**Background**

A group of public transport operators is tendering for ceiling-mounted pneumatic lift arms for its depots. Fitters handle battery modules, doors and compressors that are too heavy to lift and must be placed accurately. The bays contain open battery boxes and fuel tanks, so the arm may be powered by compressed air only. About 150 arms are needed a year.

**Goals**

- Carry 195 kg at the tool shaft on 6.8 bar.
- Travel at least 700 mm vertically, at 0.25 m/s.
- Reach at least 1,700 mm from the slewing axis at every height, and move the load 500 mm in or out with the carriage still.
- Turn without end, both arm and tool.
- Float the load: no more than 80 N by hand, up or down.
- Hold any position against a 150 N sideways push at the tool.
- If air or load is lost, move no more than 100 mm.
- Keep the grip shut while more than 30 kg hangs from it.

**Constraints**

- Trolleys, supplied by others, take horizontal M16 bolts 882 mm apart along rails 846 mm apart. They hold the carriage down as well as up; no trolley may see more than 7 kN.
- Mass without tool: at most 350 kg.
- Raised and without a tool, nothing may hang lower than 1,150 mm below the carriage's top.
- Tools fit a 50 mm shaft with two M12 cross bolts 70 mm apart. Their control handle joins a five-way air coupling in the shaft's end.
- Dry, filtered air: 900 l/min through a 10 mm hose from above.
- Dusty halls, 0 to 40 °C; 750,000 rated lifts.
- Depot fitters must be able to renew any brake linings, pivot bearings and hoses while the arm hangs.

The maker builds handling equipment, with its own machining, cutting, forming, welding and painting. Suppliers cast, forge, mould, extrude, plate and heat-treat, and stock bearings and pneumatics.

The designer's answer:

**Reach without a huge lifting moment**

The payload weighs 195 x 9.81 = 1,913 N. One long lifting link to the full reach would make the air cylinders work against all of it, and could not bring the load in. I split the reach. A parallelogram of 830 mm links lifts, and keeps an elbow upright at its end. From that elbow an 830 mm forearm swings level. Lifting then costs 1,913 x 0.83 = 1.59 kN m plus the arm's own weight, wherever the forearm points.

With 225 mm from slew axis to rear pivots and 167 mm from front pivots to elbow, the reach is 2,052 mm at level. At 30 degrees up or down it is 1,941 mm. Those 60 degrees give 2 x 830 x sin 30 = 830 mm of lift.

The structure pays for the reach. The stretched payload tips the slew with 1,913 x 2.052 = 3.9 kN m; with the arm I estimate 5.4 kN m. A crossed-roller ring, 130 x 290 x 40, takes this in one bearing. The column below it is a 168 x 5 tube with a section modulus of 101,000 mm3, so the moment makes 53 MPa. Its 20 mm flanges carry eight M16 bolts on a 245 mm circle.

**Making the load float**

One central cylinder would be tidy. For the area I need it would have a 177 mm bore and a body near 197 mm, but at 30 degrees only 300 x cos 30 - 76 = 184 mm remains between the links. Two 125 mm cylinders, 250 mm apart, pass outside the links and leave the middle free.

Their rear pins sit on lugs ahead of the post, and their rods push at ears 648 mm along the upper link. That gives a lever of 183, 211 and 183 mm at bottom, level and top. The load's lever shrinks in nearly the same ratio, so one pressure balances it within about 30 N throughout. The payload needs 1,588 / (0.211 x 24,544 mm2) = 3.1 bar, and I estimate 1.6 bar for the empty arm. Two 100 mm bores would need over 7 bar, more than the supply.

A piloted regulator on the post feeds both cylinders. A sealed limiter stops the handle from asking for more than 4.9 bar, and a relief valve opens at 5.2. At 25 degrees a second the cylinders draw about 760 l/min of free air, inside the supply.

Only the upper link is bent by the cylinders, so its 76.1 mm tube has a 5 mm wall and the lower one 3.6. At the upper rear pivot, payload and cylinder thrust pull with 6.4 + 10.7 = 17 kN, before the forearm's own overhang; I estimate up to 13 kN on the worse bearing. A bought two-bolt ball unit for a 25 mm shaft has a static rating near 8 kN, so I make housings round sealed spherical roller bearings, 25 x 52 x 23. Their spigots, not their screws, carry the load. The lower rear pair slides 4 mm each way, which tilts the elbow about 0.8 degrees and plumbs it.

**When the air or the load goes**

Air trapped in a cylinder is a spring: if the load drops off, the arm leaps. Valves that shut the ports are therefore not enough. I put a bought hydraulic lock strut, 20 kN both ways, between the cylinders. Its worst lever is 116 mm, at the bottom, where it holds 20 x 116 / 719 = 3.2 kN at the tool against some 2.9 kN of load and arm. It locks without pilot air, and by itself above 100 mm/s. A trip valve vents that pilot when the supply falls below 5.4 bar, while the regulator can still carry the load.

The strut's rear anchor is a 35 mm bar welded through both walls of the post. The post is 200 x 100 hollow section with an 8 mm wall, because those walls take the strut's 20 kN and the gussets' toes.

The grip can open only while an interlock line holds pressure, and a valve vents that line while the cylinders hold 0.3 bar more than the empty tool needs. That is 19 kg.

**Joints turned by hand and held by springs**

Elbow and spindle share one design: a bent yoke, two welded decks and a hollow 50 mm shaft in two 32010 taper roller bearings. Cups 228 mm apart keep the payload's 1.59 kN m to about 7 kN on each. Deck faces and bores are cut after welding, since weld pull would tip the cups.

On top sits a spring brake that air releases. Eight springs press about 5 kN, net of seal drag, on two linings at 45 mm mean radius; at a friction of 0.39 that holds 175 N m. A caliper, for whose pads I take less friction, holds the slew with 2 x 0.35 x 3,200 N x 0.181 m = 405 N m. It grips stainless half rings on the aluminium slew disc, which slide out sideways for renewal.

Rotary unions at slew and spindle let both turn endlessly. Five hoses run in clips along the lower link and forearm, with a loop at each joint, then down the spindle's bore to the handle block.

**Making 150 a year**

At this volume dies and patterns do not earn their keep. The frame, head, links and forearm are mostly sawn S355 sections and laser-cut plate, welded and powder coated, with bearing seats masked. Yokes are bent from S235. Shafts are turned and ground from 42CrMo4. Pivot housings and clevises are milled from C45; the slew disc and brake bodies are 6061. The most heavily cycled joints, such as the column's ends and the link copes, are welded through and ground at the toes.

Assembly runs downward: carriage, slew ring and disc, column, head, links, elbow bracket, lock, cylinders, forearm, brakes, hoses. Each pivot shaft is held by one set screw. With that loose and one housing off, the shaft draws out sideways.

**Checking against the brief**

- Payload: met by the sums, at 4.6 to 4.7 bar of the 6.8; proof load to be tested. The limiter's 4.9 bar leaves room for only some 13 kg more at the tool. Once the open points have added their mass, its setting and those of the relief and trip valves must be worked out again.
- Lift: met, 830 mm. Speed: 0.31 m/s at the ends of travel on paper; flow through the valves to be tested.
- Reach: met, 1,941 mm at the worst height. In and out: met, 613 mm before the elbow's buffers touch.
- Endless turning: met at slew and tool, as long as the rails stay clear of the brake caps, which rise to 91 mm below the carriage's top. The elbow stops at 105 degrees each way.
- Hand force: the levers use up to 30 N of the 80; seal friction and the regulator's dead band must share the other 50 N, which is 0.08 bar, and are to be tested.
- Sideways hold: met on paper while the trolleys stand still, 405 / 2.05 = 197 N at the slew and 210 N at the elbow; friction to be tested. If the buyer's trolleys have no brakes, the hold is missed along the rails, and the carriage needs a rail clamp, to be worked out from the rail's section.
- Lost air or load: estimated 30 to 60 mm if the lock holds, to be tested. Missed on the lock's strength: the strut holds 20 kN and needs at least 27 kN, as worked out below.
- Grip: set for 19 kg while the cylinders carry the load, to be tested. Missed if the lock or the lift's lower stop carries it and the handle asks for the empty tool's pressure: the valve then cannot feel the load. So the spindle needs a sprung lower end that sinks under the load itself and works a second valve to vent the line, also at 19 kg; to be tested with loads off centre.
- Trolleys: bolt stations met. With the load at rest the worst sees 5.6 kN down, of the 7 allowed, and the opposite one 3.2 kN up, on the estimated moment. Not shown for the blow as the lock catches a fall: some 0.7 kN more at the tool uses up the rest. That blow must be worked out before release, and the strut cushioned if it passes 7 kN.
- Mass: about 298 kg before the open points below, inside 350, but 17% over the 255 kg I budgeted. The thick flanges, disc and carriage plate are why.
- Headroom: met, 1,019 mm to the foot plate's lower edge.
- Tool shaft, five-way coupling and air hose: met. The spindle is 50 mm, with two 13 mm holes for fitted M12 bolts 70 mm apart; the block in its end has five passages, and the slew union takes the 10 mm hose from above. Air flow: about 760 of the 900 l/min on paper.
- Compressed air only: met. There are no electrics, and the lock's oil is sealed in.
- Dust and temperature: slewing, pivot and joint bearings are sealed; to be tested.
- Life: missed at the worst weld. Its stress range is an estimated 153 MPa, about all that a ground toe stands for 750,000 lifts. That is thin, and to be tested. A crack could drop the load, so the steel there must be thickened, which adds mass, until the range is 153 / 1.35 = 113 MPa; 1.35 is the factor of EN 1993-1-9 for such a weld.
- Renewal: met for pivot bearings, linings and hoses, with the links propped. The linings of elbow and spindle are bonded on, so they come with a new brake carrier and pressure plate. The slewing ring needs the arm taken down.

Two more trade-offs are mine. The lock's margin is only about a tenth at the bottom. That is too little under a hanging load: with the 1.5 usual for a hoist's brake, the strut must hold 1.5 x 2.9 x 719 / 116 = 27 kN, and its anchor, lug, the post's walls and the room around it be worked out again. The blow as it catches a fall at 100 mm/s is not in that sum, and must be added before the strut is chosen. And the cylinders have four M12 threads on a 67 mm square, so a standard ISO 15552 cylinder will not replace them.

**Open points, not yet in the model**

- Stronger strut, cushioned if its blow on the trolleys needs it, sprung spindle end with its valve, thicker steel at the worst weld: no release without them.
- Rail clamp: no release without it either, unless the buyer's trolleys have brakes.

design.py (build123d, millimetres) builds the pieces and their assembly, and ends with product, the parts list, where each made piece names the folder of its shop programs. Its other words: bodies: what moves as one, the first standing still; joins: how the copies of a body hold; joints: a tree, each at 0 in the pose drawn; stops: copies that meet at the end of a range; loops: pins that close a linkage; springs: their two ends; cables: drawn only; order: each copy with the way it comes from, and how far; show: about six seconds of the product at work; stands: false if it is held, hung or bolted down; mounted: what a wall, door or bench holds; bends: pressed aside as the other moves; carries: the load of its use; yearly: how many are made in a year; spec: the ratings, loads, sizes and flows of such a product; drives: what moves each axis; tools: tool points with their payload. Part 1 of 4:

FILE: design.py
"""Ceiling-mounted pneumatic lift arm, medium duty: 195 kg at 6.8 bar.

A carriage carries a slewing column and head. Two air cylinders balance a parallelogram, which keeps the elbow upright.
The forearm swings on the elbow and carries the tool spindle. Spring brakes, which air releases, hold slew, elbow and spindle;
a hydraulic lock between the cylinders holds the lift.
"""

import math

from build123d import *


# ---------------------------------------------------------------- axes and pose
PIVOT_AHEAD, PIVOT_DROP = 225, 664  # upper rear pivot, from the slew axis and the top
LINK, LINK_GAP = 830, 300
DROOP = 4.5
LIFT = 30  # degrees above and below level
ELBOW_AHEAD, ELBOW_DROP = 167, 131  # middle of the elbow, from the upper front pivot
FOREARM = 830
SWING = 105  # degrees each way; the yoke's cheeks allow no more
BAR = 6.8
LIMIT_BAR, RELIEF_BAR, TRIP_BAR = 4.9, 5.2, 5.4  # the most that the handle can set, that the cylinders can hold, and the least supply that frees the lift
PAYLOAD = 195

# ---------------------------------------------------------------- metric threads
PITCH = {6: 1, 8: 1.25, 10: 1.5, 12: 1.75, 16: 2}
CLEAR = {6: 6.6, 8: 9, 10: 11, 12: 13.5, 16: 17.5}
COUNTERBORE = {6: (11, 6.5), 8: (15, 8.5), 10: (18, 11), 12: (20, 13)}  # diameter, depth
G_EIGHTH, G_QUARTER, G_HALF = (9.73, 0.907), (13.16, 1.337), (20.96, 1.814)  # ISO 228 pipe threads: diameter, pitch
VENT = 6  # lets the air out of a tube that is welded shut
HOSE_HOLE = 26  # takes a rubber bush

# ---------------------------------------------------------------- carriage
FRAME_LENGTH, FRAME_WIDTH = 990, 896
SIDE = (50, 100, 5)  # hollow sections: width, height, wall
CROSS = (75, 75, 3)
WELL_LENGTH, WELL_WIDTH = 460, 508
STATION_X, STATION_Z = 441, 27  # M16 trolley bolts, from the middle of a side tube
SLEEVE_D, SLEEVE_WALL = 24, 3.5  # crush sleeves
SIDE_HOLES = [(STATION_X, STATION_Z, SLEEVE_D + 0.2), (371, STATION_Z, 11), (389, -20, 21)]  # trolley, bumper, safety cable: x, z, diameter
BRACKET_HOLES = [(338, 22, 7), (256, 22, 7)]  # for accessories, in the outer wall only
PLATE = (490, 528, 15)
PLATE_RECESS = 1  # the ring's seat and pilot, milled after welding
PLATE_HOLE, PLATE_HOSE_HOLE = 80, (205, -90)
KEY_HOLE = 22  # a key reaches each disc screw from above as the arm is turned
PLATE_TOOLING = [(-80, 220), (-80, -220), (160, -85), (-200, -85)]  # M6 screws hold the plate on the mill
CROSS_LENGTH = FRAME_WIDTH - 2 * SIDE[0]

# ---------------------------------------------------------------- slew and column
BOLT_CIRCLE, BOLTS, BOLT_START = 245, 8, 22.5  # M16
RING_OUTSIDE, RING_RACE, RING_BORE, RING_HEIGHT, RING_STEP = 290, 196, 130, 36, 4  # crossed-roller ring
RING_CIRCLE, RING_SCREWS, RING_THREAD, RING_ROLLERS = 163, 12, 30, 8  # twelve M12 go down through the inner race
DISC_D, DISC_T, DISC_RECESS = 400, 28, 2
DISC_BOSS, DISC_GROOVE, DISC_POCKET = (280, 16), (290, 208, 15), (130, 24)  # diameters and depth
TRACK_T, TRACK_GAP, TRACK_CIRCLE, TRACK_BOLTS = 3, 0.6, 308, 8  # the pads run on stainless half rings, which slide out sideways for renewal
TRACK_TURNS = (225, 315)  # where the upper and the lower pair are parted
UNION_D, UNION_FLANGE, UNION_FLANGE_T, UNION_LENGTH, UNION_CIRCLE = 44, 76, 8, 40, 62  # rotary union; it lifts out through the plate with its hoses
UNION_SHAFT, UNION_BEARING, UNION_DEPTH, UNION_HEIGHT, UNION_THREAD = 24, (34, 10), 40, 50, 20
UNION_HOSES = [(10, -9), (6, 11)]  # supply and brake line: hose, y
ARM_ANGLE, ARM_REACH, ARM_D, ARM_AT = 225, 50, 10, 44  # the union's torque arm floats in a notch of the plate
ARM_SLEEVE, ARM_NOTCH = (ARM_D - 0.4, 14, 14), 13.4  # its rubber sleeve: bore, outside, length
DRAG_RADIUS, DRAG_ANGLE = 180, 270  # a pad on the disc keeps the released arm from drifting
DRAG_D, DRAG_BORE, DRAG_LENGTH, DRAG_FLOOR, PAD_LENGTH = 30, 20, 35, 8, 10
DRAG_SPRING = dict(wire=2.5, outer=18, active_coils=3, free_length=26)  # 250 N
CALIPER_RADIUS, CALIPER_PAD, CALIPER_GAP, CALIPER_CLAMP = 181, (36, 12), 0.5, 3200  # the slew brake, behind the column
CALIPER_SCREWS, CALIPER_FOOT, CALIPER_PORT = ((32, 54), 50), 10, (48, -25, 0)  # from the pads' axis
FLANGE_D, FLANGE_BORE, FLANGE_T = 305, 158, 20
COLUMN_PILOT, RING_RECESS, RING_SEAT = FLANGE_BORE - 0.5, RING_RACE + 0.2, RING_OUTSIDE + 0.2  # centre the column and both races
COLUMN_D, COLUMN_WALL, COLUMN_LENGTH = 168, 5, 236
RIB_WIDTH, RIB_T, RIB_SNIP, RIB_ANGLES = 63, 6, 10, (90, 225, 315)

# heights below the top of the carriage
PLATE_TOP = -SIDE[1]
PLATE_UNDER = PLATE_TOP - PLATE[2]
RING_TOP = PLATE_UNDER + PLATE_RECESS
RING_BOTTOM = RING_TOP - RING_STEP - RING_HEIGHT
DISC_TOP = RING_BOTTOM + DISC_RECESS
COLUMN_TOP = DISC_TOP - DISC_T - DISC_BOSS[1]
HEAD_TOP = COLUMN_TOP - 2 * FLANGE_T - COLUMN_LENGTH
HEAD_UNDER = HEAD_TOP - FLANGE_T
DRAG_SPRING["fitted_length"] = PLATE_UNDER - DISC_TOP - DRAG_FLOOR - PAD_LENGTH

# ---------------------------------------------------------------- head
TONGUE_WIDTH, TONGUE_REACH, HEAD_HOLE = 215, 329, 156
BOX = (200, 100, 6)  # foot and elbow bracket; the post has the same outside
POST_WALL, POST_CORNER = 8, 12  # hot-finished to EN 10210; its wall bears the gussets' toes and the lock's anchor
POST_BOX = (*BOX[:2], POST_WALL, POST_CORNER)
LEAN = 15
POST_TOP = (PIVOT_DROP + HEAD_UNDER) / math.cos(math.radians(LEAN))  # along the post, from the upper pivot
POST_BOTTOM = -(LINK_GAP - BOX[1] / 2) / math.cos(math.radians(LEAN))
WINDOW = (-78, 137, 100)  # its ends along the post, and its width
POST_HOSE_Y, POST_HOSE_HOLE = 30, 44  # the cylinders' hoses run straight through both walls, level with the rear pins
POST_TOOLING, FOOT_TOOLING, BRACKET_TOOLING = (-55, 0, 70, 115), (35, 100), (-20, -250)  # M6 screws hold the tubes on the mill
POST_TOOLING_Y, TOOLING_Y = 25, 77
WINDOW_R = 9
REGULATOR, REGULATOR_X, REGULATOR_SCREWS = (85, 96, 44), -64, 39  # on the back of the post
CARTRIDGE_KEY, CARTRIDGE_LENGTH, CARTRIDGE_THREAD = 19, 34, 10  # the valves that screw into it
FOOT_FRONT, FOOT_REAR = -60, 158  # from the lower pivot
NOTCH_WIDTH, FOOT_NOTCH_TOP, FOOT_NOTCH_BOTTOM = 130, 8, 30
FOOT_HOSE_HOLE = (62, -26)  # y, z in the foot plate
LASHING_HOLE = (-47, -20, 14)  # x, z, diameter
FOOT_PLATE = (244, 110, 12)  # welded along the foot's top and bottom only, clear of the screws
GUSSET_T, GUSSET_Y = 8, 80
GUSSET_REAR, GUSSET_HEEL, GUSSET_DEPTH, GUSSET_TOE = 36, -22, 73, 170  # x from the slew axis; depths under the head plate
GUSSET_WINDOW = [(-176, -34), (-152, -110), (-28, -34)]
TIE_D, TIE_AT = 20, (-103, -102)
ANCHOR_DOWN, ANCHOR_AHEAD = 180, 110  # the cylinders' rear pins, along and across the post; from here their lever follows the load's
LUG_WIDTH, LUG_BASE, LUG_LENGTH = 70, 72, 120

# ---------------------------------------------------------------- links and pivots
TUBE_D, TUBE_WALL, LOWER_WALL = 76.1, 5, 3.6  # the cylinders and the lock bend only the upper link; the walls
BOSS_D, BOSS_LENGTH, COPE_TIP = 70, 90, 4  # the copes end blunt
LINK_VENT, LINK_CLIPS = -130, (-170, -415, -620)  # on the far side; the hose clips are the lower link's
SHAFT_D, SHAFT_PLAY = 32, 0.04  # slides in the boss
SHAFT_FLAT, SHAFT_SCREW = (20, 1.5), 20  # an M8 set screw on this flat turns the shaft with its link: length and depth; the screw's length
BOSS_TURNS = (0, 70, 250, 110)  # degrees down from the rear: each set screw faces an opening
POST_KEY_HOLE = (-9, 14)  # the upper rear one is reached through the post's back: x, diameter
SPACER_D, SPACER_BORE = 38, 32.2  # a tube on each side of the boss holds the link between its bearings
PIVOT_SHAFT, FOOT_SHAFT = 280, 326
ROLLER_BORE, ROLLER_D, ROLLER_WIDTH, ROLLER_TRACK = 25, 52, 23, 45  # spherical roller bearing; the upper rear ones bear 13 kN each
ROLLER_SEAT, PIVOT_JOURNAL = ROLLER_D - 0.03, ROLLER_BORE - 0.02  # N7 and g6
SHIM = (25, 35, 2)  # DIN 988, chosen to take up the tube's width
HOUSING_R, HOUSING_END_R, HOUSING_SCREWS, HOUSING_T = 31, 12, 38, 14
SPIGOT_D, SPIGOT_LENGTH, SPIGOT_PLAY, HOUSING_RELIEF, HOUSING_HOLE = 58, 12, 0.05, 44, 27  # the spigots carry the load; their seats are cut after welding
LEVEL_FRONT, LEVEL_REAR, LEVEL_WIDTH = -37, 143, 75
SLIDER_LENGTH, SLIDER_R = 62, 10  # the levelling plate's spigot is a block that bears on its flats
LEVEL_SCREWS, LEVEL_TRAVEL = (95, 18), 4  # the plates shift 4 each way, which tilts the elbow 0.8 degrees
JACK_Y = BOX[0] / 2 + HOUSING_T / 2
DRAW_Z, DRAW_HOLE, DRAW_THREAD = 26, 7, 18  # two M6 draw each plate against its M10 jack screw
SHOULDER = BOX[0] / 2 - SPIGOT_LENGTH - SHIM[2]
STUB = (50, 50, 4)
ROD_PIN, EAR_REACH = 648, 68  # the rod pins along the upper link; from there to the stubs
EAR_T, EAR_R, EAR_WIDTH = 20, 25, 60
PLUG_Y, PLUG_D, PLUG_HEAD = 96, 16, (30, 5)
BRACKET_END, BRACKET_NOTCH = 50, 128

# ---------------------------------------------------------------- cylinders
CYLINDER_Y = 125
BARREL_D, BARREL_LENGTH, NOSE_D, NOSE_LENGTH = 145, 345, 50, 29
CYLINDER_BORE, STROKE, END_CAP = 125, 215, 44
ROD_D, ROD_LENGTH, ROD_THREAD = 32, 294, (27, 2, 40)  # ISO 15552 rod end M27 x 2
PORT_IN, PORT_FLAT, PORT_DEPTH = 28, 70, 32  # G1/2 ports
MOUNT_SQUARE, MOUNT_THREAD, MOUNT_DEPTH = 67, 12, 22  # a round body, not the square one of ISO 15552
PIN_D, PIN_PLAY, PIN_GROOVE, PIN_HEAD, BUSH_D = 25, 0.05, 19, 8, 30
CLEVIS_R, CLEVIS_WIDTH, CLEVIS_SLOT, CLEVIS_THROAT = 27, 50, 22, 32
ROD_CLEVIS, REAR_CLEVIS = 80, 52  # from the pin to the mounting face
ROD_THREAD_DEPTH = ROD_THREAD[2] + 4
BASE_ARM, BASE_T, BASE_WAIST, BASE_FILLET = 30, 12, 20, 1.5  # the rear clevis's base
CLEVIS_CORNER = 7  # leaves room for a driver round the base's screws
KEEPER_T, KEEPER_WIDTH, KEEPER_PITCH, KEEPER_END, KEEPER_THREAD = 4, 44, 28, 8, 10
PIN_GROOVE_WIDTH = KEEPER_T + 0.4
ROD_KEEPER, REAR_KEEPER = 41, 22  # from the pin to the keeper's screws
BUFFER_D, BUFFER_T = 50, 10
VALVE_D, VALVE_HEIGHT, VALVE_STUB, VALVE_WORK, VALVE_RELEASE = 32, 43, 28, 16, 34  # blocking valves
VALVE_HEAD = (24, 26)  # their pilot heads pass under the lock: diameter, where they begin
INTERLOCK_HEIGHT, INTERLOCK_PORT = 28, 18  # on the far cylinder's far side
EAR_Y = CYLINDER_Y - EAR_T / 2
LUG_T = EAR_Y + EAR_T - BOX[0] / 2

# ---------------------------------------------------------------- the lift's lock, between the cylinders
LOCK_DOWN, LOCK_AHEAD = 130, 82  # its rear pin, along and across the post
LOCK_PIN, LOCK_UNDER = 520, 60  # its front pin, along and under the upper link
LOCK_D, LOCK_BORE, LOCK_ROD, LOCK_PISTON, LOCK_CAP = 40, 32, 18, 25, 25
LOCK_NOSE, LOCK_CLOSED, LOCK_STROKE, LOCK_PORT = 335, 400, 170, (90, 29)  # from the rear pin; the pilot's socket: z, y
FORK_WIDTH, FORK_SLOT, FORK_THROAT, FORK_LENGTH = 30, 14, 28, 45
FORK_PIN, FORK_BUSH, EYE_T, EYE_R = 16, 18, 12, 20  # shoulder screws in wrapped bushes
LOCK_ANCHOR_D, LOCK_ANCHOR_HOLE, LOCK_ANCHOR_FLATS, LOCK_ANCHOR_PROUD = 35, 35.2, 22, 5  # a bar through both walls of the post; its flats end this far behind the pin
LOCK_LUG_TAIL, LOCK_LUG_TIP = 100, 5

# ---------------------------------------------------------------- elbow and spindle: heights from the middle of the forearm
YOKE_HALF, YOKE_WIDTH, YOKE_T, YOKE_BEND = 139, 176, 8, 10
YOKE_BACK = ELBOW_AHEAD - BOX[1] / 2
CHEEK_TIP, CHEEK_ROOT, CHEEK_MOUTH, CHEEK_THROAT = 13, 54, 86, 71
COVER_SCREWS, COVER_T, COVER_HALF, COVER_END = (50, 114), 2, 137.5, 98
COVER_HOLE = 7
YOKE_HOSE_HOLE = (30, -72)  # y, z
DECK_R, DECK_T, DECK_BORE = 74, 12, 90
DECK_FACE, DECK_RECESS = 150, 2  # the bearing seats' faces, cut parallel and to their spacing after welding
DECK_UNDER = YOKE_HALF - DECK_T + DECK_RECESS
DECK_TOOLING = [(88, -56), (88, 56)]  # M6 screws hold the decks in the welding jig and on the mill
DECK_NOTCH = (76, 24, 34)  # for the brake hoses: front edge, middle, width
JOINT_CIRCLE = 122  # four M10 on the axes, four M6 between them
SEAT_D, SEAT_END, SEAT_SPIGOT, UPPER_FLANGE, UPPER_BOSS = 147, 100, 6, 19, 96
PILOT, PILOT_PLAY = 3, 0.06
TAPER_BORE, TAPER_D, TAPER_WIDTH, TAPER_CUP, TAPER_AT, TAPER_SHOULDER = 50, 80, 20, 15.5, 114, 72  # bearing 32010, with 4.5 of room for its cage
SEAL_D, SEAL_T, SEAL_LIP, SEAL_LIP_T = 65, 8, 56, 1.5  # DIN 3760 seal 50 x 65 x 8
NUT_THREAD, NUT_PITCH, NUT_D, NUT_T = 45, 1.5, 65, 13  # locknut M45 x 1.5, whose thread clears the seals' lips
LEAD_D, LEAD = 46, 3.5  # 30 degree lead-ins for the seals, DIN 3760
END_CAP_D, END_CAP_T = 145, 20
TAPER_END = TAPER_AT + TAPER_WIDTH
CUP_SEAT, JOURNAL = TAPER_D - 0.05, TAPER_BORE - 0.03  # the load turns with the shaft, so the cups are tight and the cones slide
SPINDLE_BORE, COLLAR_D, COLLAR_T, SHAFT_TOP = 32, 60, 8, 176
JOURNAL_TOP, NUT_RELIEF, THREAD_END, THREAD_TOP = 133, 42.7, 136, 149
SPLINE_MODULE, SPLINE_TEETH, SPLINE_ANGLE, SPLINE_PLAY = 1, 40, 20, 0.06  # the brake disc slides on an involute spline
SPLINE_FROM, SPLINE_NECK = 161, 37  # the hob runs out in the neck
SPLINE_PITCH_D = SPLINE_MODULE * SPLINE_TEETH
DRIVE_D, SPLINE_ROOT = SPLINE_PITCH_D + 2 * SPLINE_MODULE, SPLINE_PITCH_D - 2.5 * SPLINE_MODULE
ELBOW_SHAFT_END, SPINDLE_END, TOOL_HOLES, TOOL_HOLE = -160, -385, (-285, -355), 13  # for two fitted M12 bolts, DIN 609
SWIVEL_D, SWIVEL_BOTTOM, SWIVEL_TOP, SWIVEL_COLLAR, SWIVEL_SLEEVE = 90, -82, 10, 24, 62  # a rotary union round the spindle, inside the wrist
SWIVEL_FACE, SWIVEL_INLETS, SWIVEL_BRANCH, SWIVEL_OUTLETS = 48, (26, -60), (24, -10), 39  # its sockets: x of their face, y and z on it; radius on the collar
SWIVEL_ARM, SWIVEL_SCREW, SWIVEL_FLAT = (-26, -50), 17, (12, 1)  # y and z of its torque pin; z of its set screw
LINES_AT, LINES_HOLE = 52, 18  # the handle's hoses enter the spindle here, and pass beside the tool's bolts
BLOCK_LENGTH, BLOCK_PLAY, BLOCK_SCREW, BLOCK_FLAT = 20, 0.2, 10, (8, 1.5)  # the control handle plugs into the spindle's tip, and turns with it
HUB_D, HUB_HALF = 76, 99
HUB_PIN, HUB_PIN_LENGTH, HUB_PIN_DEPTH = 12, 70, 72  # a dowel through hub and shaft carries weight and brake torque
CROSS_SINK = 2
FOREARM_TUBE = (50, 100, 4)
FOREARM_CLIPS, CLIP_OFF = (-125, -300, -580), 5  # the first under the tube, the others on its far side
CLIP_BORE, CLIP_T, CLIP_WIDTH, CLIP_REACH = 21, 1.5, 15, 19
STOP_AT, STOP_RADIUS, STOP_Z, STOP_BUFFER = 95, 60, 24, 40  # two buffers a side meet the forearm squarely at this angle, and take 30 J by the end of the swing
STOP_T, STOP_INSIDE, STOP_STUD, STOP_THREAD = 20, 36, 16, 19

# ---------------------------------------------------------------- brakes
CARRIER_R, CARRIER_WIDTH, CARRIER_FLARE, CARRIER_REACH, CARRIER_TOP = 72, 158, 20, 106, 162
CARRIER_LIP, GUARD_FRONT, GUARD_REAR, GUARD_TOP = 8, -98, -70, 177
GUARD_HOLE = (-84, 160, 16, 40)  # sockets for a handlebar: x, z, diameter, depth
GUARD_SCREWS = 50  # two M8 clamp it from below
LINING_D, LINING_BORE, LINING_T, LINING_RECESS = 104, 76, 6, 2
CARRIER_PILOT, LINING_SEAT = DECK_BORE - 0.2, LINING_D + 0.4
DUST_SEAL_D, DUST_SEAL_AT, CARRIER_BORE = 75, 151, 70  # DIN 3760 seal 60 x 75 x 8 keeps lining dust out of the upper bearing
BRAKE_DISC_D, BRAKE_DISC_T, DISC_HUB_D, DISC_HUB_END, DISC_BORE = 106, 8, 60, 151, 38.2
AIR_GAP = 0.5
BRAKE_DISC_AT = CARRIER_TOP - LINING_RECESS + LINING_T
PRESSURE_FACE = BRAKE_DISC_AT + BRAKE_DISC_T + AIR_GAP + LINING_T
PRESSURE_D, PRESSURE_TOP, PRESSURE_BOSS, PRESSURE_POCKET = 135, 212, 108, (60, 188)
CAP_D, CAP_BOTTOM, CAP_TOP = 155, 218, 289
CORD, GLAND_DEPTH, GLAND_WIDTH, PISTON_RING_AT, STEM_RING_AT = 3, 2.6, 4, 273, 234  # O-rings
BRAKE_BORE, STEM_BORE, PISTON_PLAY = 130 + 2 * GLAND_DEPTH, 30 + 2 * GLAND_DEPTH, 0.1
CHAMBER_FLOOR, PISTON_UNDER, BRAKE_PORT_AT, BRAKE_PORT_ANGLE = 248, 262, 255, 15
PISTON_RIM, PISTON_LAND, PISTON_BORE, PISTON_THREAD = 287, 97, 19.1, 15  # the bore is tapped G1/2; a flush plug closes the spindle's
PISTON_PINS, PISTON_PIN = 80, (5, 6)  # for a pin spanner
STEM_THREAD, STEM_END, STEM_RELIEF = (30, 1.5), 194, (27.7, 3)
POST_D, POST_BORE, POST_SEAT_D, POST_SEAT, POST_HOLE = 10, 7, 10.1, 4, 10.5  # posts of drawn tube; their seats
TIE_SEAT_D, TIE_SEAT, TIE_SEAL = 12, 240, (6.1, 11, 1)  # the tie screws go in from above, on bonded seals under the piston
SPRINGS, SPRING_CIRCLE, SPRING_POCKET, SPRING_FOOT, SPRING_TOP = 8, 80, 22, 192, 236
BRAKE_SPRING = dict(wire=4, outer=21, active_coils=7, free_length=53.5, fitted_length=SPRING_TOP - SPRING_FOOT)  # 680 N with the brake on
FITTING_OUT, FITTING_DROP, FITTING_PITCH = 12, 22, 16

ON_FACE = (Align.CENTER, Align.CENTER, Align.MIN)
UP, DOWN, NEAR, FAR, FRONT, REAR = (0, 0, 1), (0, 0, -1), (0, -1, 0), (0, 1, 0), (-1, 0, 0), (1, 0, 0)
SIDES = (-1, 1)


# ================================================================ features
def polar(radius, angle):
    return radius * math.cos(math.radians(angle)), radius * math.sin(math.radians(angle))


def circle_of(diameter, count, start=0):
    return [polar(diameter / 2, start + 360 * k / count) for k in range(count)]


def pairs(xs, y):
    return [(x, side * y) for x in xs for side in SIDES]


def at_height(spots, z):
    return [(x, y, z) for x, y in spots]


SLEW_BOLTS = circle_of(BOLT_CIRCLE, BOLTS, BOLT_START)
RING_HOLES = circle_of(RING_CIRCLE, RING_SCREWS)
UNION_HOLES = circle_of(UNION_CIRCLE, 4)
TRACK_HOLES = circle_of(TRACK_CIRCLE, TRACK_BOLTS, 180 / TRACK_BOLTS)
SEAT_BOLTS = circle_of(JOINT_CIRCLE, 4)  # the first, at the rear, has a nut
TIE_SCREWS = circle_of(JOINT_CIRCLE, 4, 45)
SPRING_SPOTS = circle_of(SPRING_CIRCLE, SPRINGS, 180 / SPRINGS)
PISTON_PIN_HOLES = circle_of(PISTON_PINS, 2, 90)
GUARD_SPOTS = pairs(GUARD_HOLE[:1], GUARD_SCREWS)
DRAG_SPOT, KEY_SPOT, ARM_WAY = polar(DRAG_RADIUS, DRAG_ANGLE), polar(RING_CIRCLE / 2, 180), (*polar(1, ARM_ANGLE), 0)
CALIPER_HOLES = [(CALIPER_RADIUS + x, y) for x, y in pairs(*CALIPER_SCREWS)]
MOUNT_CIRCLE = MOUNT_SQUARE * math.sqrt(2)
MOUNT_HOLES = circle_of(MOUNT_CIRCLE, 4, 45)
POST_HOSE_HOLES, REGULATOR_HOLES = pairs([-ANCHOR_DOWN], POST_HOSE_Y), pairs([REGULATOR_X], REGULATOR_SCREWS)
LOOM = list(zip((8, 6, 6, 6, 6), circle_of(2, 5, 162)))  # supply, balance pilot, release pilot, interlock, brakes: hose, and its place in the bundle
LOOM_TIGHT, LOOM_OPEN = 6.2, 12  # the bundle's radius, and that of its sockets
LINES = [(6, 90, 0), (4, 110, 145), (4, 250, 215), (4, 290, 325), (6, 270, 180)]  # the same in the spindle: hose, its angle on the union's collar and in the bore
LINES_RADIUS = 12


def drill(places, way, d, depth):
    """Holes from each place along way."""
    with Locations(*[Plane(p, z_dir=way) for p in places]):
        Cylinder(d / 2, depth, align=ON_FACE, mode=Mode.SUBTRACT)


def tap_blind(places, way, d, depth):
    """Tapped holes whose core is drilled three pitches deeper."""
    drill(places, way, d, depth)
    drill(places, way, round(d - PITCH[d], 1), depth + 3 * PITCH[d])


def stud(places, way, d, length):
    with Locations(*[Plane(p, z_dir=way) for p in places]):
        Cylinder(d / 2, length, align=ON_FACE)


def hollow_section(width, height, wall, corner=None):
    """A hollow section across X; a cold-formed one has corners of twice its wall."""
    corner = corner or 2 * wall
    with BuildSketch(Plane.YZ) as section:
        RectangleRounded(width, height, corner)
        RectangleRounded(width - 2 * wall, height - 2 * wall, corner - wall, mode=Mode.SUBTRACT)
    return section.sketch


def ring(outside, bore, plane=Plane.XY):
    with BuildSketch(plane) as section:
        Circle(outside / 2)
        Circle(bore / 2, mode=Mode.SUBTRACT)
    return section.sketch


def opening(x0, x1, width, z, y=0):
    """A window with round corners, at height z."""
    with BuildSketch(Plane.XY.offset(z)) as section:
        with Locations(((x0 + x1) / 2, y)):
            RectangleRounded(abs(x1 - x0), width, WINDOW_R)
    return section.sketch


def eye(radius, flare, width, length, corner, plane=Plane.XY):
    """A round end about the origin that widens to width at x = flare and runs on to x = length."""
    touch = polar(radius, math.degrees(math.atan2(width / 2, flare) + math.acos(radius / math.hypot(flare, width / 2))))
    with BuildSketch(plane) as outline:
        with BuildLine():
            Polyline(touch, (flare, width / 2), (length, width / 2), (length, -width / 2), (flare, -width / 2), (touch[0], -touch[1]))
            ThreePointArc((touch[0], -touch[1]), (-radius, 0), touch)
        make_face()
        fillet(outline.vertices().group_by(Axis.X)[-1], corner)
    return outline.sketch


def stepped(start, outside, bore=None, edge=1.0):
    """Half section of a turned piece. outside and bore list (diameter, z at its end), or a cone's two diameters and z, upward from start; square outer corners get a chamfer of edge."""

    def wall(steps):
        begins = [start] + [step[-1] for step in steps]
        ends = [end for step, begin in zip(steps, begins) for end in ((step[0], begin), step[-2:])]
        return [Vector(d / 2, z) for d, z in dict.fromkeys(ends)]

    corners, points = wall(outside) + wall(bore or [(0, outside[-1][-1])])[::-1], []
    for before, corner, after in zip(corners[-1:] + corners, corners, corners[1:] + corners[:1]):
        come, go = corner - before, after - corner
        size = math.floor(10 * min(edge, come.length / 3, go.length / 3) + 1e-6) / 10
        if corner.X > 0 and size and come.cross(go).Z > 0 and abs(come.dot(go)) < 1e-6:
            points += [corner - come.normalized() * size, corner + go.normalized() * size]
        else:
            points.append(corner)
    with BuildSketch(Plane.XZ) as section:
        Polygon(*[(p.X, p.Y) for p in points], align=None)
    return section.sketch


def groove(root, outside, z0, z1):
    extrude(ring(outside + 1, root, Plane.XY.offset(z0)), amount=z1 - z0, mode=Mode.SUBTRACT)


def rims(part, radius, z):
    """The round edges of that radius at height z."""
    return [e for e in part.edges().filter_by(GeomType.CIRCLE) if abs(e.radius - radius) < 1e-3 and abs(e.arc_center.Z - z) < 1e-3]


# ================================================================ carriage
def make_side_tube():
    with BuildPart() as tube:
        extrude(hollow_section(*SIDE), amount=FRAME_LENGTH / 2, both=True)
        for holes, depth in ((SIDE_HOLES, SIDE[0]), (BRACKET_HOLES, SIDE[2])):
            for x, z, d in holes:
                drill([(end * x, -SIDE[0] / 2, z) for end in SIDES], FAR, d, depth)
    return tube.part


def make_crush_sleeve():
    with BuildPart() as sleeve:
        extrude(ring(SLEEVE_D, SLEEVE_D - 2 * SLEEVE_WALL), amount=SIDE[0] / 2, both=True)
    return sleeve.part


def frame_tube(length):
    with BuildPart() as tube:
        extrude(hollow_section(*CROSS), amount=length / 2, both=True)
        drill([(0, 0, -CROSS[1] / 2)], UP, VENT, CROSS[2])
    return tube.part


def make_cross_tube():
    return frame_tube(CROSS_LENGTH)


def make_inner_tube():
    return frame_tube(WELL_LENGTH)


def make_carriage_plate():
    with BuildPart() as plate:
        with BuildSketch():
            RectangleRounded(PLATE[0], PLATE[1], 10)
            Circle(PLATE_HOLE / 2, mode=Mode.SUBTRACT)
            with Locations(Rot(0, 0, ARM_ANGLE)):
                Rectangle(ARM_REACH + 4, ARM_NOTCH, align=(Align.MIN, Align.CENTER), mode=Mode.SUBTRACT)
        extrude(amount=PLATE[2])
        drill([(0, 0, 0)], UP, RING_SEAT, PLATE_RECESS)
        for spots, d in ((SLEW_BOLTS, CLEAR[16]), ([DRAG_SPOT], CLEAR[8]), (CALIPER_HOLES, 8), (PLATE_TOOLING, CLEAR[6]), ([KEY_SPOT], KEY_HOLE), ([PLATE_HOSE_HOLE], HOSE_HOLE)):
            drill(at_height(spots, 0), UP, d, PLATE[2])
    return plate.part


def make_drag_sleeve():
    with BuildPart() as sleeve:
        revolve(stepped(-DRAG_LENGTH, [(DRAG_D, 0)], [(DRAG_BORE, -DRAG_FLOOR), (0, 0)], 0.5), Axis.Z)
        drill([(0, 0, 0)], DOWN, 8, DRAG_FLOOR)
    return sleeve.part


def make_drag_pad():
    with BuildPart() as pad:
        revolve(stepped(0, [(DRAG_BORE - 0.3, PAD_LENGTH)], edge=0.5), Axis.Z)
    return pad.part


def coil(spring):
    with BuildPart() as tube:
        extrude(ring(spring["outer"], spring["outer"] - 2 * spring["wire"]), amount=spring["fitted_length"])
    return tube.part


def make_drag_spring():
    return coil(DRAG_SPRING)


# ================================================================ slew and column
def make_slew_disc():
    """Joins the ring's inner race to the column; its rim carries the slew brake's tracks. Its top is at z = 0."""
    under = -DISC_T - DISC_BOSS[1]
    outside = [(COLUMN_PILOT, under), (DISC_BOSS[0], TRACK_T - DISC_T), (DISC_D, -TRACK_T), (DISC_GROOVE[1], 0)]
    bores = [(DISC_POCKET[0], under + DISC_POCKET[1]), (UNION_D, -DISC_RECESS), (RING_RECESS, 0)]
    with BuildPart() as disc:
        revolve(stepped(under - DISC_RECESS, outside, bores, 0), Axis.Z)
        extrude(ring(*DISC_GROOVE[:2]), amount=-DISC_GROOVE[2], mode=Mode.SUBTRACT)
        drill(at_height(SLEW_BOLTS, under), UP, 16, -under)
        tap_blind(at_height(RING_HOLES, -DISC_RECESS), DOWN, 12, RING_THREAD)
        tap_blind(at_height(UNION_HOLES, -DISC_RECESS), DOWN, 6, UNION_THREAD)
        drill(at_height(TRACK_HOLES, 0), DOWN, 6, DISC_T)
    return disc.part


def make_brake_track():
    with BuildPart() as track:
        with BuildSketch():
            Circle(DISC_D / 2)
            Circle(DISC_GROOVE[0] / 2, mode=Mode.SUBTRACT)
            split(bisect_by=Plane.XZ.offset(-TRACK_GAP / 2), keep=Keep.BOTTOM)
        extrude(amount=TRACK_T)
        drill(at_height(TRACK_HOLES[: TRACK_BOLTS // 2], 0), UP, CLEAR[6], TRACK_T)
    return track.part


def make_column_tube():
    with BuildPart() as tube:
        extrude(ring(COLUMN_D, COLUMN_D - 2 * COLUMN_WALL), amount=COLUMN_LENGTH)
    return tube.part


def make_column_flange():
    with BuildPart() as flange:
        extrude(ring(FLANGE_D, FLANGE_BORE), amount=FLANGE_T)
        drill(at_height(SLEW_BOLTS, 0), UP, CLEAR[16], FLANGE_T)
    return flange.part


def make_column_rib():
    with BuildPart() as rib:
        with BuildSketch() as outline:
            Rectangle(RIB_WIDTH, COLUMN_LENGTH, align=Align.MIN)
            chamfer(outline.vertices().group_by(Axis.X)[0], RIB_SNIP)  # clears the tube's welds
        extrude(amount=RIB_T)
    return rib.part


# ================================================================ head
def make_head_plate():
    with BuildPart() as plate:
        with BuildSketch() as outline:
            Circle(FLANGE_D / 2)
            Rectangle(TONGUE_REACH, TONGUE_WIDTH, align=(Align.MAX, Align.CENTER))
            fillet(outline.vertices().group_by(Axis.X)[0], 10)
            fillet([v for v in outline.vertices() if -FLANGE_D / 2 < v.X < 0], 30)
            Circle(HEAD_HOLE / 2, mode=Mode.SUBTRACT)
        extrude(amount=FLANGE_T)
        drill(at_height(SLEW_BOLTS, 0), UP, CLEAR[16], FLANGE_T)
    return plate.part


def pivot_holes(x):
    """Seats for two flange housings in the side walls of a box section."""
    drill([(x, -BOX[0] / 2, 0)], FAR, SPIGOT_D + SPIGOT_PLAY, BOX[0])
    drill([(x + end * HOUSING_SCREWS, -BOX[0] / 2, 0) for end in SIDES], FAR, 8, BOX[0])


def make_post():
    """X runs up the post from the upper pivot; +Z is its front."""
    slant, front = BOX[1] * math.tan(math.radians(LEAN)), BOX[1] / 2
    with BuildPart() as post:
        extrude(hollow_section(*POST_BOX), amount=2 * LINK_GAP, both=True)
        with BuildSketch(Plane.XZ):
            Polygon((POST_BOTTOM - slant, -BOX[1]), (POST_TOP - slant, -BOX[1]), (POST_TOP + slant, BOX[1]), (POST_BOTTOM + slant, BOX[1]), align=None)
        extrude(amount=BOX[0], both=True, mode=Mode.INTERSECT)
        extrude(opening(*WINDOW, front - POST_WALL), amount=POST_WALL, mode=Mode.SUBTRACT)
        drill(at_height(POST_HOSE_HOLES, -front), UP, POST_HOSE_HOLE, BOX[1])
        drill([(-LOCK_DOWN, 0, -front)], UP, LOCK_ANCHOR_HOLE, BOX[1])
        drill([(POST_KEY_HOLE[0], 0, -front)], UP, POST_KEY_HOLE[1], POST_WALL)
        pivot_holes(0)
        drill(at_height(REGULATOR_HOLES, -front), UP, 6, POST_WALL)
        drill(at_height(pairs(POST_TOOLING, POST_TOOLING_Y), -front), UP, CLEAR[6], POST_WALL)
    return post.part


def make_foot():
    """Lies under the post, with the lower pivot at its origin."""
    top, near = BOX[1] / 2, -BOX[0] / 2
    with BuildPart() as foot:
        extrude(hollow_section(*BOX).moved(Pos(FOOT_FRONT, 0, 0)), amount=FOOT_REAR - FOOT_FRONT)
        for end, z in ((FOOT_NOTCH_TOP, top - BOX[2]), (FOOT_NOTCH_BOTTOM, -top)):
            extrude(opening(2 * FOOT_FRONT, end, NOTCH_WIDTH, z), amount=BOX[2], mode=Mode.SUBTRACT)
        with BuildSketch(Plane.XZ):
            RectangleRounded(SLIDER_LENGTH + 2 * LEVEL_TRAVEL, SPIGOT_D + SPIGOT_PLAY, SLIDER_R)
        extrude(amount=BOX[0], both=True, mode=Mode.SUBTRACT)
        drill([(LEVEL_SCREWS[0], near, side * LEVEL_SCREWS[1]) for side in SIDES], FAR, 8, BOX[0])
        drill([(LASHING_HOLE[0], near, LASHING_HOLE[1])], FAR, LASHING_HOLE[2], BOX[0])
        drill(at_height(pairs(FOOT_TOOLING, TOOLING_Y), top), DOWN, CLEAR[6], BOX[1])
    return foot.part


def make_foot_plate():
    """Closes the foot and carries the jack and draw screws."""
    with BuildPart() as plate:
        with BuildSketch():
            RectangleRounded(FOOT_PLATE[0], FOOT_PLATE[1], 6)
        extrude(amount=FOOT_PLATE[2])
        drill([(side * JACK_Y, 0, 0) for side in SIDES], UP, 10, FOOT_PLATE[2])
        drill(at_height(pairs((-JACK_Y, JACK_Y), DRAW_Z), 0), UP, DRAW_HOLE, FOOT_PLATE[2])
        drill([(*FOOT_HOSE_HOLE, 0)], UP, HOSE_HOLE, FOOT_PLATE[2])
    return plate.part


def post_rear(depth):
    """x of the post's rear face, that far under the head plate."""
    return -PIVOT_AHEAD + (depth - PIVOT_DROP - HEAD_UNDER) * math.tan(math.radians(LEAN)) + BOX[1] / 2 / math.cos(math.radians(LEAN))


def make_gusset():
    with BuildPart() as gusset:
        with BuildSketch() as window:
            Polygon(*GUSSET_WINDOW, align=None)
            fillet(window.vertices(), 6)
        with BuildSketch() as outline:
            Polygon((post_rear(0), 0), (post_rear(GUSSET_TOE), -GUSSET_TOE), (GUSSET_HEEL, -GUSSET_DEPTH), (GUSSET_REAR, -GUSSET_DEPTH), (GUSSET_REAR, 0), align=None)
            fillet([v for v in outline.vertices() if abs(v.Y + GUSSET_DEPTH) < 1e-3], 12)
        extrude(outline.sketch, amount=GUSSET_T)
        extrude(window.sketch, amount=GUSSET_T, mode=Mode.SUBTRACT)
    return gusset.part


def make_tie_bar():
    with BuildPart() as bar:
        Cylinder(TIE_D / 2, 2 * GUSSET_Y)
    return bar.part


def make_anchor_lug():
    """Stands on the post's side; its eye is thinned to take the cylinder's rear clevis."""
    with BuildPart() as lug:
        extrude(eye(EAR_R, LUG_BASE, LUG_WIDTH, LUG_LENGTH, 6), amount=LUG_T, dir=UP)
        with Locations((LUG_BASE, 0, 0)):
            Box(LUG_LENGTH, LUG_LENGTH, LUG_T - EAR_T, align=(Align.MAX, Align.CENTER, Align.MIN), mode=Mode.SUBTRACT)
        drill([(0, 0, 0)], UP, BUSH_D, LUG_T)
    return lug.part


def make_lock_anchor():
    """Its eye is at the origin; the bar runs back through the post and is welded to both walls."""
    with BuildPart() as bar:
        stud([(0, 0, EYE_R)], DOWN, LOCK_ANCHOR_D, EYE_R + LOCK_AHEAD + BOX[1] / 2 + LOCK_ANCHOR_PROUD)
        with Locations(*[(0, side * (EYE_T + LOCK_ANCHOR_D) / 2, -LOCK_ANCHOR_FLATS) for side in SIDES]):
            Box(LOCK_ANCHOR_D, LOCK_ANCHOR_D, LOCK_ANCHOR_FLATS + EYE_R, align=ON_FACE, mode=Mode.SUBTRACT)
        drill([(0, -EYE_T / 2, 0)], FAR, FORK_BUSH, EYE_T)
    return bar.part


# ================================================================ links and pivots
def make_lock_lug():
    """Hangs under the upper link, with its eye at the origin and its tail toward the front."""
    base = LOCK_UNDER - TUBE_D / 2
    tip = (-LOCK_LUG_TAIL, base - LOCK_LUG_TIP)
    touch = polar(EYE_R, math.degrees(math.atan2(tip[1], tip[0]) + math.acos(EYE_R / math.hypot(*tip))))
    with BuildPart() as lug:
        with BuildSketch():
            with BuildLine():
                Polyline((EYE_R, 0), (EYE_R, base), (-LOCK_LUG_TAIL, base), tip, touch)
                ThreePointArc(touch, (0, -EYE_R), (EYE_R, 0))
            make_face()
        extrude(amount=EYE_T)
        drill([(0, 0, 0)], UP, FORK_BUSH, EYE_T)
    return lug.part


def link_tube(wall, xs, d):
    """Runs from the rear pivot to -X; both ends are coped to the bosses."""
    with BuildPart() as tube:
        extrude(ring(TUBE_D, TUBE_D - 2 * wall, Plane.YZ.offset(-COPE_TIP)), amount=2 * COPE_TIP - LINK)
        drill([(x, -TUBE_D, 0) for x in (0, -LINK)], FAR, BOSS_D, 2 * TUBE_D)
        drill([(x, TUBE_D / 2, 0) for x in xs], NEAR, d, TUBE_D / 2)
    return tube.part


def make_upper_tube():
    return link_tube(TUBE_WALL, [LINK_VENT], VENT)


def make_lower_tube():
    return link_tube(LOWER_WALL, LINK_CLIPS, 6)


def make_link_boss():
    with BuildPart() as boss:
        revolve(stepped(-BOSS_LENGTH / 2, [(BOSS_D, BOSS_LENGTH / 2)], [(SHAFT_D, BOSS_LENGTH / 2)]), Axis.Z)
        drill([(0, 0, 0)], REAR, 8, BOSS_D / 2)
    return boss.part


def make_pivot_spacer():
    with BuildPart() as spacer:
        revolve(stepped(BOSS_LENGTH / 2, [(SPACER_D, SHOULDER)], [(SPACER_BORE, SHOULDER)], 0.3), Axis.Z)
    return spacer.part


def make_cross_stub():
    """Runs along X from the link's axis, and is coped to its tube."""
    with BuildPart() as stub:
        extrude(hollow_section(*STUB), amount=EAR_Y)
        drill([(0, -STUB[0], 0)], FAR, TUBE_D, 2 * STUB[0])
        drill([(PLUG_Y, 0, STUB[1] / 2)], DOWN, PLUG_D, STUB[2])
    return stub.part


def make_ear():
    with BuildPart() as ear:
        extrude(eye(EAR_R, EAR_REACH - EAR_WIDTH / 2, EAR_WIDTH, EAR_REACH + EAR_WIDTH / 2, 10), amount=EAR_T, dir=UP)
        drill([(0, 0, 0)], UP, BUSH_D, EAR_T)
    return ear.part


def flat_on_shaft(radius, z, length, depth, angle=0):
    """For a set screw that stands at that angle about Z."""
    with Locations(Rot(0, 0, angle) * Pos(radius - depth, 0, z)):
        Box(radius, 2 * radius, length, align=(Align.MIN, Align.CENTER, Align.CENTER), mode=Mode.SUBTRACT)


def pivot_shaft(length):
    """The shoulders bear on the shims. With its set screw loose and one housing off, it draws out to that side."""
    with BuildPart() as shaft:
        revolve(stepped(-length / 2, [(PIVOT_JOURNAL, -SHOULDER), (SHAFT_D - SHAFT_PLAY, SHOULDER), (PIVOT_JOURNAL, length / 2)]), Axis.Z)
        flat_on_shaft(SHAFT_D / 2, 0, *SHAFT_FLAT)
    return shaft.part


def make_pivot_shaft():
    return pivot_shaft(PIVOT_SHAFT)


def make_foot_shaft():
    return pivot_shaft(FOOT_SHAFT)


def bearing_pocket(part):
    """The bearing's seat in a spigot that hangs under z = 0, and the lead-ins of both."""
    chamfer(part.edges().group_by(Axis.Z)[0], 0.5)
    for d, depth in ((ROLLER_SEAT, ROLLER_WIDTH), (HOUSING_RELIEF, ROLLER_WIDTH + 1), (HOUSING_HOLE, SPIGOT_LENGTH + HOUSING_T)):
        drill([(0, 0, -SPIGOT_LENGTH)], UP, d, depth)
    chamfer(rims(part, ROLLER_SEAT / 2, -SPIGOT_LENGTH), 0.5)

def make_flange_housing():
    angle = math.degrees(math.acos((HOUSING_R - HOUSING_END_R) / HOUSING_SCREWS))
    waist, (dx, tip_y) = polar(HOUSING_R, angle), polar(HOUSING_END_R, angle)
    tip = (HOUSING_SCREWS + dx, tip_y)
    with BuildPart() as housing:
        with BuildSketch():
            with BuildLine():
                ThreePointArc((tip[0], -tip[1]), (HOUSING_SCREWS + HOUSING_END_R, 0), tip)
                Line(tip, waist)
                ThreePointArc(waist, (0, HOUSING_R), (-waist[0], waist[1]))
                Line((-waist[0], waist[1]), (-tip[0], tip[1]))
                ThreePointArc((-tip[0], tip[1]), (-HOUSING_SCREWS - HOUSING_END_R, 0), (-tip[0], -tip[1]))
                Line((-tip[0], -tip[1]), (-waist[0], -waist[1]))
                ThreePointArc((-waist[0], -waist[1]), (0, -HOUSING_R), (waist[0], -waist[1]))
                Line((waist[0], -waist[1]), (tip[0], -tip[1]))
            make_face()
        extrude(amount=HOUSING_T)
        stud([(0, 0, 0)], DOWN, SPIGOT_D, SPIGOT_LENGTH)
        bearing_pocket(housing)
        screws = [(end * HOUSING_SCREWS, 0, HOUSING_T) for end in SIDES]
        drill(screws, DOWN, CLEAR[8], HOUSING_T)
        drill(screws, DOWN, *COUNTERBORE[8])
    return housing.part


def make_level_plate():
    """Carries a lower rear bearing; its spigot slides in the foot's slot."""
    with BuildPart() as plate:
        with BuildSketch():
            with Locations(((LEVEL_FRONT + LEVEL_REAR) / 2, 0)):
                RectangleRounded(LEVEL_REAR - LEVEL_FRONT, LEVEL_WIDTH, 5)
        extrude(amount=HOUSING_T)
        with BuildSketch():
            RectangleRounded(SLIDER_LENGTH, SPIGOT_D, SLIDER_R)
        extrude(amount=-SPIGOT_LENGTH)
        bearing_pocket(plate)
        for width, depth in ((CLEAR[8], HOUSING_T), COUNTERBORE[8]):
            with BuildSketch(Plane.XY.offset(HOUSING_T)):
                with Locations(*[(LEVEL_SCREWS[0], side * LEVEL_SCREWS[1]) for side in SIDES]):
                    SlotCenterToCenter(2 * LEVEL_TRAVEL, width)
            extrude(amount=-depth, mode=Mode.SUBTRACT)
        tap_blind(at_height(pairs([LEVEL_REAR], DRAW_Z), HOUSING_T / 2), FRONT, 6, DRAW_THREAD)
    return plate.part


BRACKET_HOSE_HOLE = (YOKE_HOSE_HOLE[1] - ELBOW_DROP, YOKE_HOSE_HOLE[0])


def make_elbow_bracket():
    """X runs up from the upper front pivot; +Z is its front."""
    top, bottom = BRACKET_END, -LINK_GAP - BRACKET_END
    with BuildPart() as bracket:
        extrude(hollow_section(*BOX).moved(Pos(bottom, 0, 0)), amount=top - bottom)
        for x in (top, bottom):
            extrude(opening(x - BRACKET_NOTCH, x + BRACKET_NOTCH, NOTCH_WIDTH, -BOX[1] / 2), amount=BOX[2], mode=Mode.SUBTRACT)
        pivot_holes(0)
        pivot_holes(-LINK_GAP)
        drill([(*BRACKET_HOSE_HOLE, BOX[1] / 2)], DOWN, HOSE_HOLE, BOX[2])
        drill(at_height(pairs(BRACKET_TOOLING, TOOLING_Y), BOX[1] / 2), DOWN, CLEAR[6], BOX[1])
    return bracket.part


# ================================================================ cylinder fittings: the pin lies along Y, the cylinder along +Z, and -Y is outboard
def keeper_spots(z):
    return [(side * KEEPER_PITCH / 2, -CLEVIS_WIDTH / 2, z) for side in SIDES]


def make_rod_clevis():
    with BuildPart() as clevis:
        with BuildSketch(Plane.XZ):
            Circle(CLEVIS_R)
            Rectangle(2 * CLEVIS_R, ROD_CLEVIS, align=(Align.CENTER, Align.MAX))
        extrude(amount=CLEVIS_WIDTH / 2, both=True)
        Box(3 * CLEVIS_R, CLEVIS_SLOT, 2 * CLEVIS_THROAT, mode=Mode.SUBTRACT)
        drill([(0, -CLEVIS_WIDTH / 2, 0)], FAR, PIN_D, CLEVIS_WIDTH)
        drill([(0, 0, -ROD_CLEVIS)], UP, ROD_THREAD[0], ROD_THREAD_DEPTH)
        drill([(0, 0, -ROD_CLEVIS)], UP, ROD_THREAD[0] - ROD_THREAD[1], ROD_CLEVIS - CLEVIS_THROAT)
        tap_blind(keeper_spots(-ROD_KEEPER), FAR, 6, KEEPER_THREAD)
    return clevis.part


def make_rear_clevis():
    """A fork on a cross-shaped base, whose arms meet the four threads in the cylinder's rear cap."""
    shoulder = REAR_CLEVIS - BASE_T
    with BuildPart() as clevis:
        with BuildSketch(Plane.XZ):
            Circle(CLEVIS_R)
            Rectangle(2 * CLEVIS_R, shoulder, align=(Align.CENTER, Align.MIN))
        extrude(amount=CLEVIS_WIDTH / 2, both=True)
        with BuildSketch(Plane.XY.offset(shoulder)) as section:
            Rectangle(2 * CLEVIS_R, CLEVIS_WIDTH)
            chamfer(section.vertices(), CLEVIS_CORNER)
        extrude(amount=-shoulder - CLEVIS_R, mode=Mode.INTERSECT)
        with BuildSketch(Plane.XY.offset(shoulder)) as base:
            for angle in (45, 135):
                SlotCenterToCenter(MOUNT_CIRCLE, BASE_ARM, rotation=angle)
            fillet(base.vertices().sort_by_distance((0, 0, 0))[:4], BASE_WAIST)
        extrude(amount=BASE_T)
        root = clevis.faces().filter_by(Plane.XY).sort_by(Axis.Z)[0].inner_wires()[0]
        fillet(root.edges(), BASE_FILLET)
        Box(3 * CLEVIS_R, CLEVIS_SLOT, 2 * CLEVIS_THROAT, mode=Mode.SUBTRACT)
        drill([(0, -CLEVIS_WIDTH / 2, 0)], FAR, PIN_D, CLEVIS_WIDTH)
        drill(at_height(MOUNT_HOLES, REAR_CLEVIS), DOWN, CLEAR[MOUNT_THREAD], BASE_T)
        drill(keeper_spots(REAR_KEEPER), FAR, 6, CLEVIS_WIDTH / 2)
    return clevis.part


def make_cylinder_pin():
    with BuildPart() as pin:
        revolve(stepped(-CLEVIS_WIDTH, [(PIN_D - PIN_PLAY, PIN_HEAD)]), Axis.Z)
        groove(PIN_GROOVE, PIN_D, 0, PIN_GROOVE_WIDTH)
    return pin.part


def keeper(reach):
    """Its edge lies in the groove of the pin, which stands at the origin."""
    edge = PIN_GROOVE / 2 + 0.3
    with BuildPart() as plate:
        with BuildSketch():
            with Locations((edge, 0)):
                RectangleRounded(reach + KEEPER_END - edge, KEEPER_WIDTH, 3, align=(Align.MIN, Align.CENTER))
        extrude(amount=KEEPER_T)
        drill([(reach, side * KEEPER_PITCH / 2, 0) for side in SIDES], UP, CLEAR[6], KEEPER_T)
    return plate.part


def make_rod_keeper():
    return keeper(ROD_KEEPER)


def make_rear_keeper():
    return keeper(REAR_KEEPER)


# ================================================================ elbow and spindle: Z is the joint's axis, +X the rear
YOKE_INSIDE, YOKE_FLOOR = YOKE_WIDTH / 2 - YOKE_T, YOKE_BACK - YOKE_T
STOP_TURN = Rot(0, 0, 90 - STOP_AT)
STOP_SEAT = STOP_TURN * Pos(FOREARM_TUBE[0] / 2 + STOP_BUFFER, STOP_RADIUS)
STOP_SPOT, STOP_WAY = tuple(STOP_SEAT.position), (*polar(1, 90 - STOP_AT), 0)


def make_yoke():
    """A bent channel whose cheeks are cut back for the forearm's swing."""
    with BuildPart() as yoke:
        with BuildSketch() as section:
            with Locations((YOKE_BACK / 2 - YOKE_HALF, 0)):
                RectangleRounded(YOKE_BACK + 2 * YOKE_HALF, YOKE_WIDTH, YOKE_BEND + YOKE_T)
                RectangleRounded(YOKE_BACK + 2 * YOKE_HALF - 2 * YOKE_T, 2 * YOKE_INSIDE, YOKE_BEND, mode=Mode.SUBTRACT)
            split(bisect_by=Plane.YZ.offset(CHEEK_TIP))
        extrude(amount=YOKE_HALF, both=True)
        with BuildSketch(Plane.XZ):
            Polygon((CHEEK_TIP, -CHEEK_MOUTH), (CHEEK_ROOT, -CHEEK_THROAT), (CHEEK_ROOT, CHEEK_THROAT), (CHEEK_TIP, CHEEK_MOUTH), align=None)
        extrude(amount=YOKE_WIDTH, both=True, mode=Mode.SUBTRACT)
        drill([(COVER_SCREWS[0], -YOKE_WIDTH / 2, end * COVER_SCREWS[1]) for end in SIDES], FAR, 6, YOKE_WIDTH)
        drill([(YOKE_BACK, *YOKE_HOSE_HOLE)], FRONT, HOSE_HOLE, YOKE_T)
        drill([(YOKE_BACK, *SWIVEL_ARM)], FRONT, ARM_NOTCH, YOKE_T)
    return yoke.part


def make_stop_bar():
    """Sits in the elbow yoke's far corner; its face is parallel to the forearm where that meets the buffer."""
    with BuildPart() as bar:
        with BuildSketch() as outline:
            with Locations((0, STOP_INSIDE)):
                Rectangle(YOKE_FLOOR, YOKE_INSIDE - STOP_INSIDE, align=Align.MIN)
            chamfer(outline.vertices().group_by(Axis.X)[-1].sort_by(Axis.Y)[-1], YOKE_BEND)
            split(bisect_by=Plane(STOP_SPOT, z_dir=STOP_WAY))
        extrude(amount=STOP_T / 2, both=True)
        tap_blind([STOP_SPOT], STOP_WAY, 8, STOP_THREAD)
    return bar.part


def deck(notch):
    """A plate in the yoke, with its inner side at z = 0; both are faced and bored in line after welding."""
    with BuildPart() as plate:
        with BuildSketch() as outline:
            Circle(DECK_R)
            with Locations((CHEEK_TIP, 0)):
                Rectangle(YOKE_FLOOR - CHEEK_TIP, 2 * YOKE_INSIDE, align=(Align.MIN, Align.CENTER))
            chamfer(outline.vertices().group_by(Axis.X)[-1], YOKE_BEND)
            Circle(DECK_BORE / 2, mode=Mode.SUBTRACT)
        extrude(amount=DECK_T)
        if notch:
            extrude(opening(notch[0], 2 * YOKE_BACK, notch[2], 0, notch[1]), amount=DECK_T, mode=Mode.SUBTRACT)
        drill([(0, 0, 0)], UP, DECK_FACE, DECK_RECESS)
        drill(at_height(DECK_TOOLING, 0), UP, CLEAR[6], DECK_T)
        drill(at_height(SEAT_BOLTS, 0), UP, CLEAR[10], DECK_T)
        drill(at_height(TIE_SCREWS, 0), UP, 6, DECK_T)
    return plate.part


def make_upper_deck():
    return deck(DECK_NOTCH)


def make_lower_deck():
    return deck(None)


SEAT_TOP = DECK_UNDER + SEAT_SPIGOT
SEAL_AT = SEAT_END + SEAL_LIP_T
SEAT_BORES = [(SEAL_LIP, SEAL_AT), (SEAL_D, SEAL_AT + SEAL_T), (TAPER_SHOULDER, TAPER_AT), (CUP_SEAT, SEAT_TOP)]


def seat_holes(under):
    """The screws come through the deck from outside."""
    drill(at_height(SEAT_BOLTS[:1], under), UP, CLEAR[10], DECK_UNDER - under)
    drill(at_height(SEAT_BOLTS[1:], under), UP, 10, DECK_UNDER - under)


def make_upper_seat():
    """Holds a 32010 bearing and its seal under the upper deck."""
    under = DECK_UNDER - UPPER_FLANGE
    with BuildPart() as seat:
        revolve(stepped(SEAT_END, [(UPPER_BOSS, under), (SEAT_D, DECK_UNDER), (DECK_BORE - PILOT_PLAY, SEAT_TOP)], SEAT_BORES), Axis.Z)
        seat_holes(under)
        drill(at_height(TIE_SCREWS, under), UP, CLEAR[6], UPPER_FLANGE)
    return seat.part


def make_lower_seat():
    """The same on the lower deck, turned over."""
    with BuildPart() as seat:
        revolve(stepped(SEAT_END, [(SEAT_D, DECK_UNDER), (DECK_BORE - PILOT_PLAY, SEAT_TOP)], SEAT_BORES), Axis.Z)
        seat_holes(SEAT_END)
    return seat.part


END_CAP_FACE = YOKE_HALF + END_CAP_T
END_SEAL_AT = END_CAP_FACE - SEAL_LIP_T - SEAL_T


def make_end_cap():
    bores = [(TAPER_SHOULDER, END_SEAL_AT - 1), (SEAL_D, END_SEAL_AT + SEAL_T), (SEAL_LIP, END_CAP_FACE)]
    with BuildPart() as cap:
        revolve(stepped(YOKE_HALF - PILOT, [(DECK_BORE - PILOT_PLAY, YOKE_HALF), (END_CAP_D, END_CAP_FACE)], bores), Axis.Z)
        drill(at_height(TIE_SCREWS, END_CAP_FACE), DOWN, CLEAR[6], END_CAP_T)
        drill(at_height(TIE_SCREWS, END_CAP_FACE), DOWN, *COUNTERBORE[6])
        drill(at_height(SEAT_BOLTS, YOKE_HALF), UP, *COUNTERBORE[10])  # over the seat screws' heads
    return cap.part


def spline_teeth(root, tip, play):
    """Each tooth's corners, anticlockwise: foot, pitch point and tip of one flank, and the same down the other."""
    base = SPLINE_PITCH_D * math.cos(math.radians(SPLINE_ANGLE))

    def involute(d):
        angle = math.acos(min(base / d, 1))
        return math.tan(angle) - angle

    flank = [(d / 2, math.degrees((math.pi * SPLINE_MODULE / 2 - play) / SPLINE_PITCH_D + involute(SPLINE_PITCH_D) - involute(d))) for d in (root, SPLINE_PITCH_D, tip)]
    return [[polar(r, 360 * k / SPLINE_TEETH + side * half) for side in SIDES for r, half in flank[::-side]] for k in range(SPLINE_TEETH)]


def joint_blank(end):
    """Hollow, with a collar under the lower bearing, a thread for the locknut and a head for the spline."""
    outside = [(LEAD_D, JOURNAL, end + LEAD), (JOURNAL, -TAPER_END - COLLAR_T), (COLLAR_D, -TAPER_END), (JOURNAL, JOURNAL_TOP - LEAD), (JOURNAL, LEAD_D, JOURNAL_TOP),
               (NUT_THREAD, THREAD_TOP), (DRIVE_D, SHAFT_TOP)]
    with BuildPart() as shaft:
        revolve(stepped(end, outside, [(SPINDLE_BORE, SHAFT_TOP)]), Axis.Z)
        groove(NUT_RELIEF, NUT_THREAD, JOURNAL_TOP, THREAD_END)
        groove(SPLINE_NECK, DRIVE_D, THREAD_TOP, SPLINE_FROM)
    return shaft.part
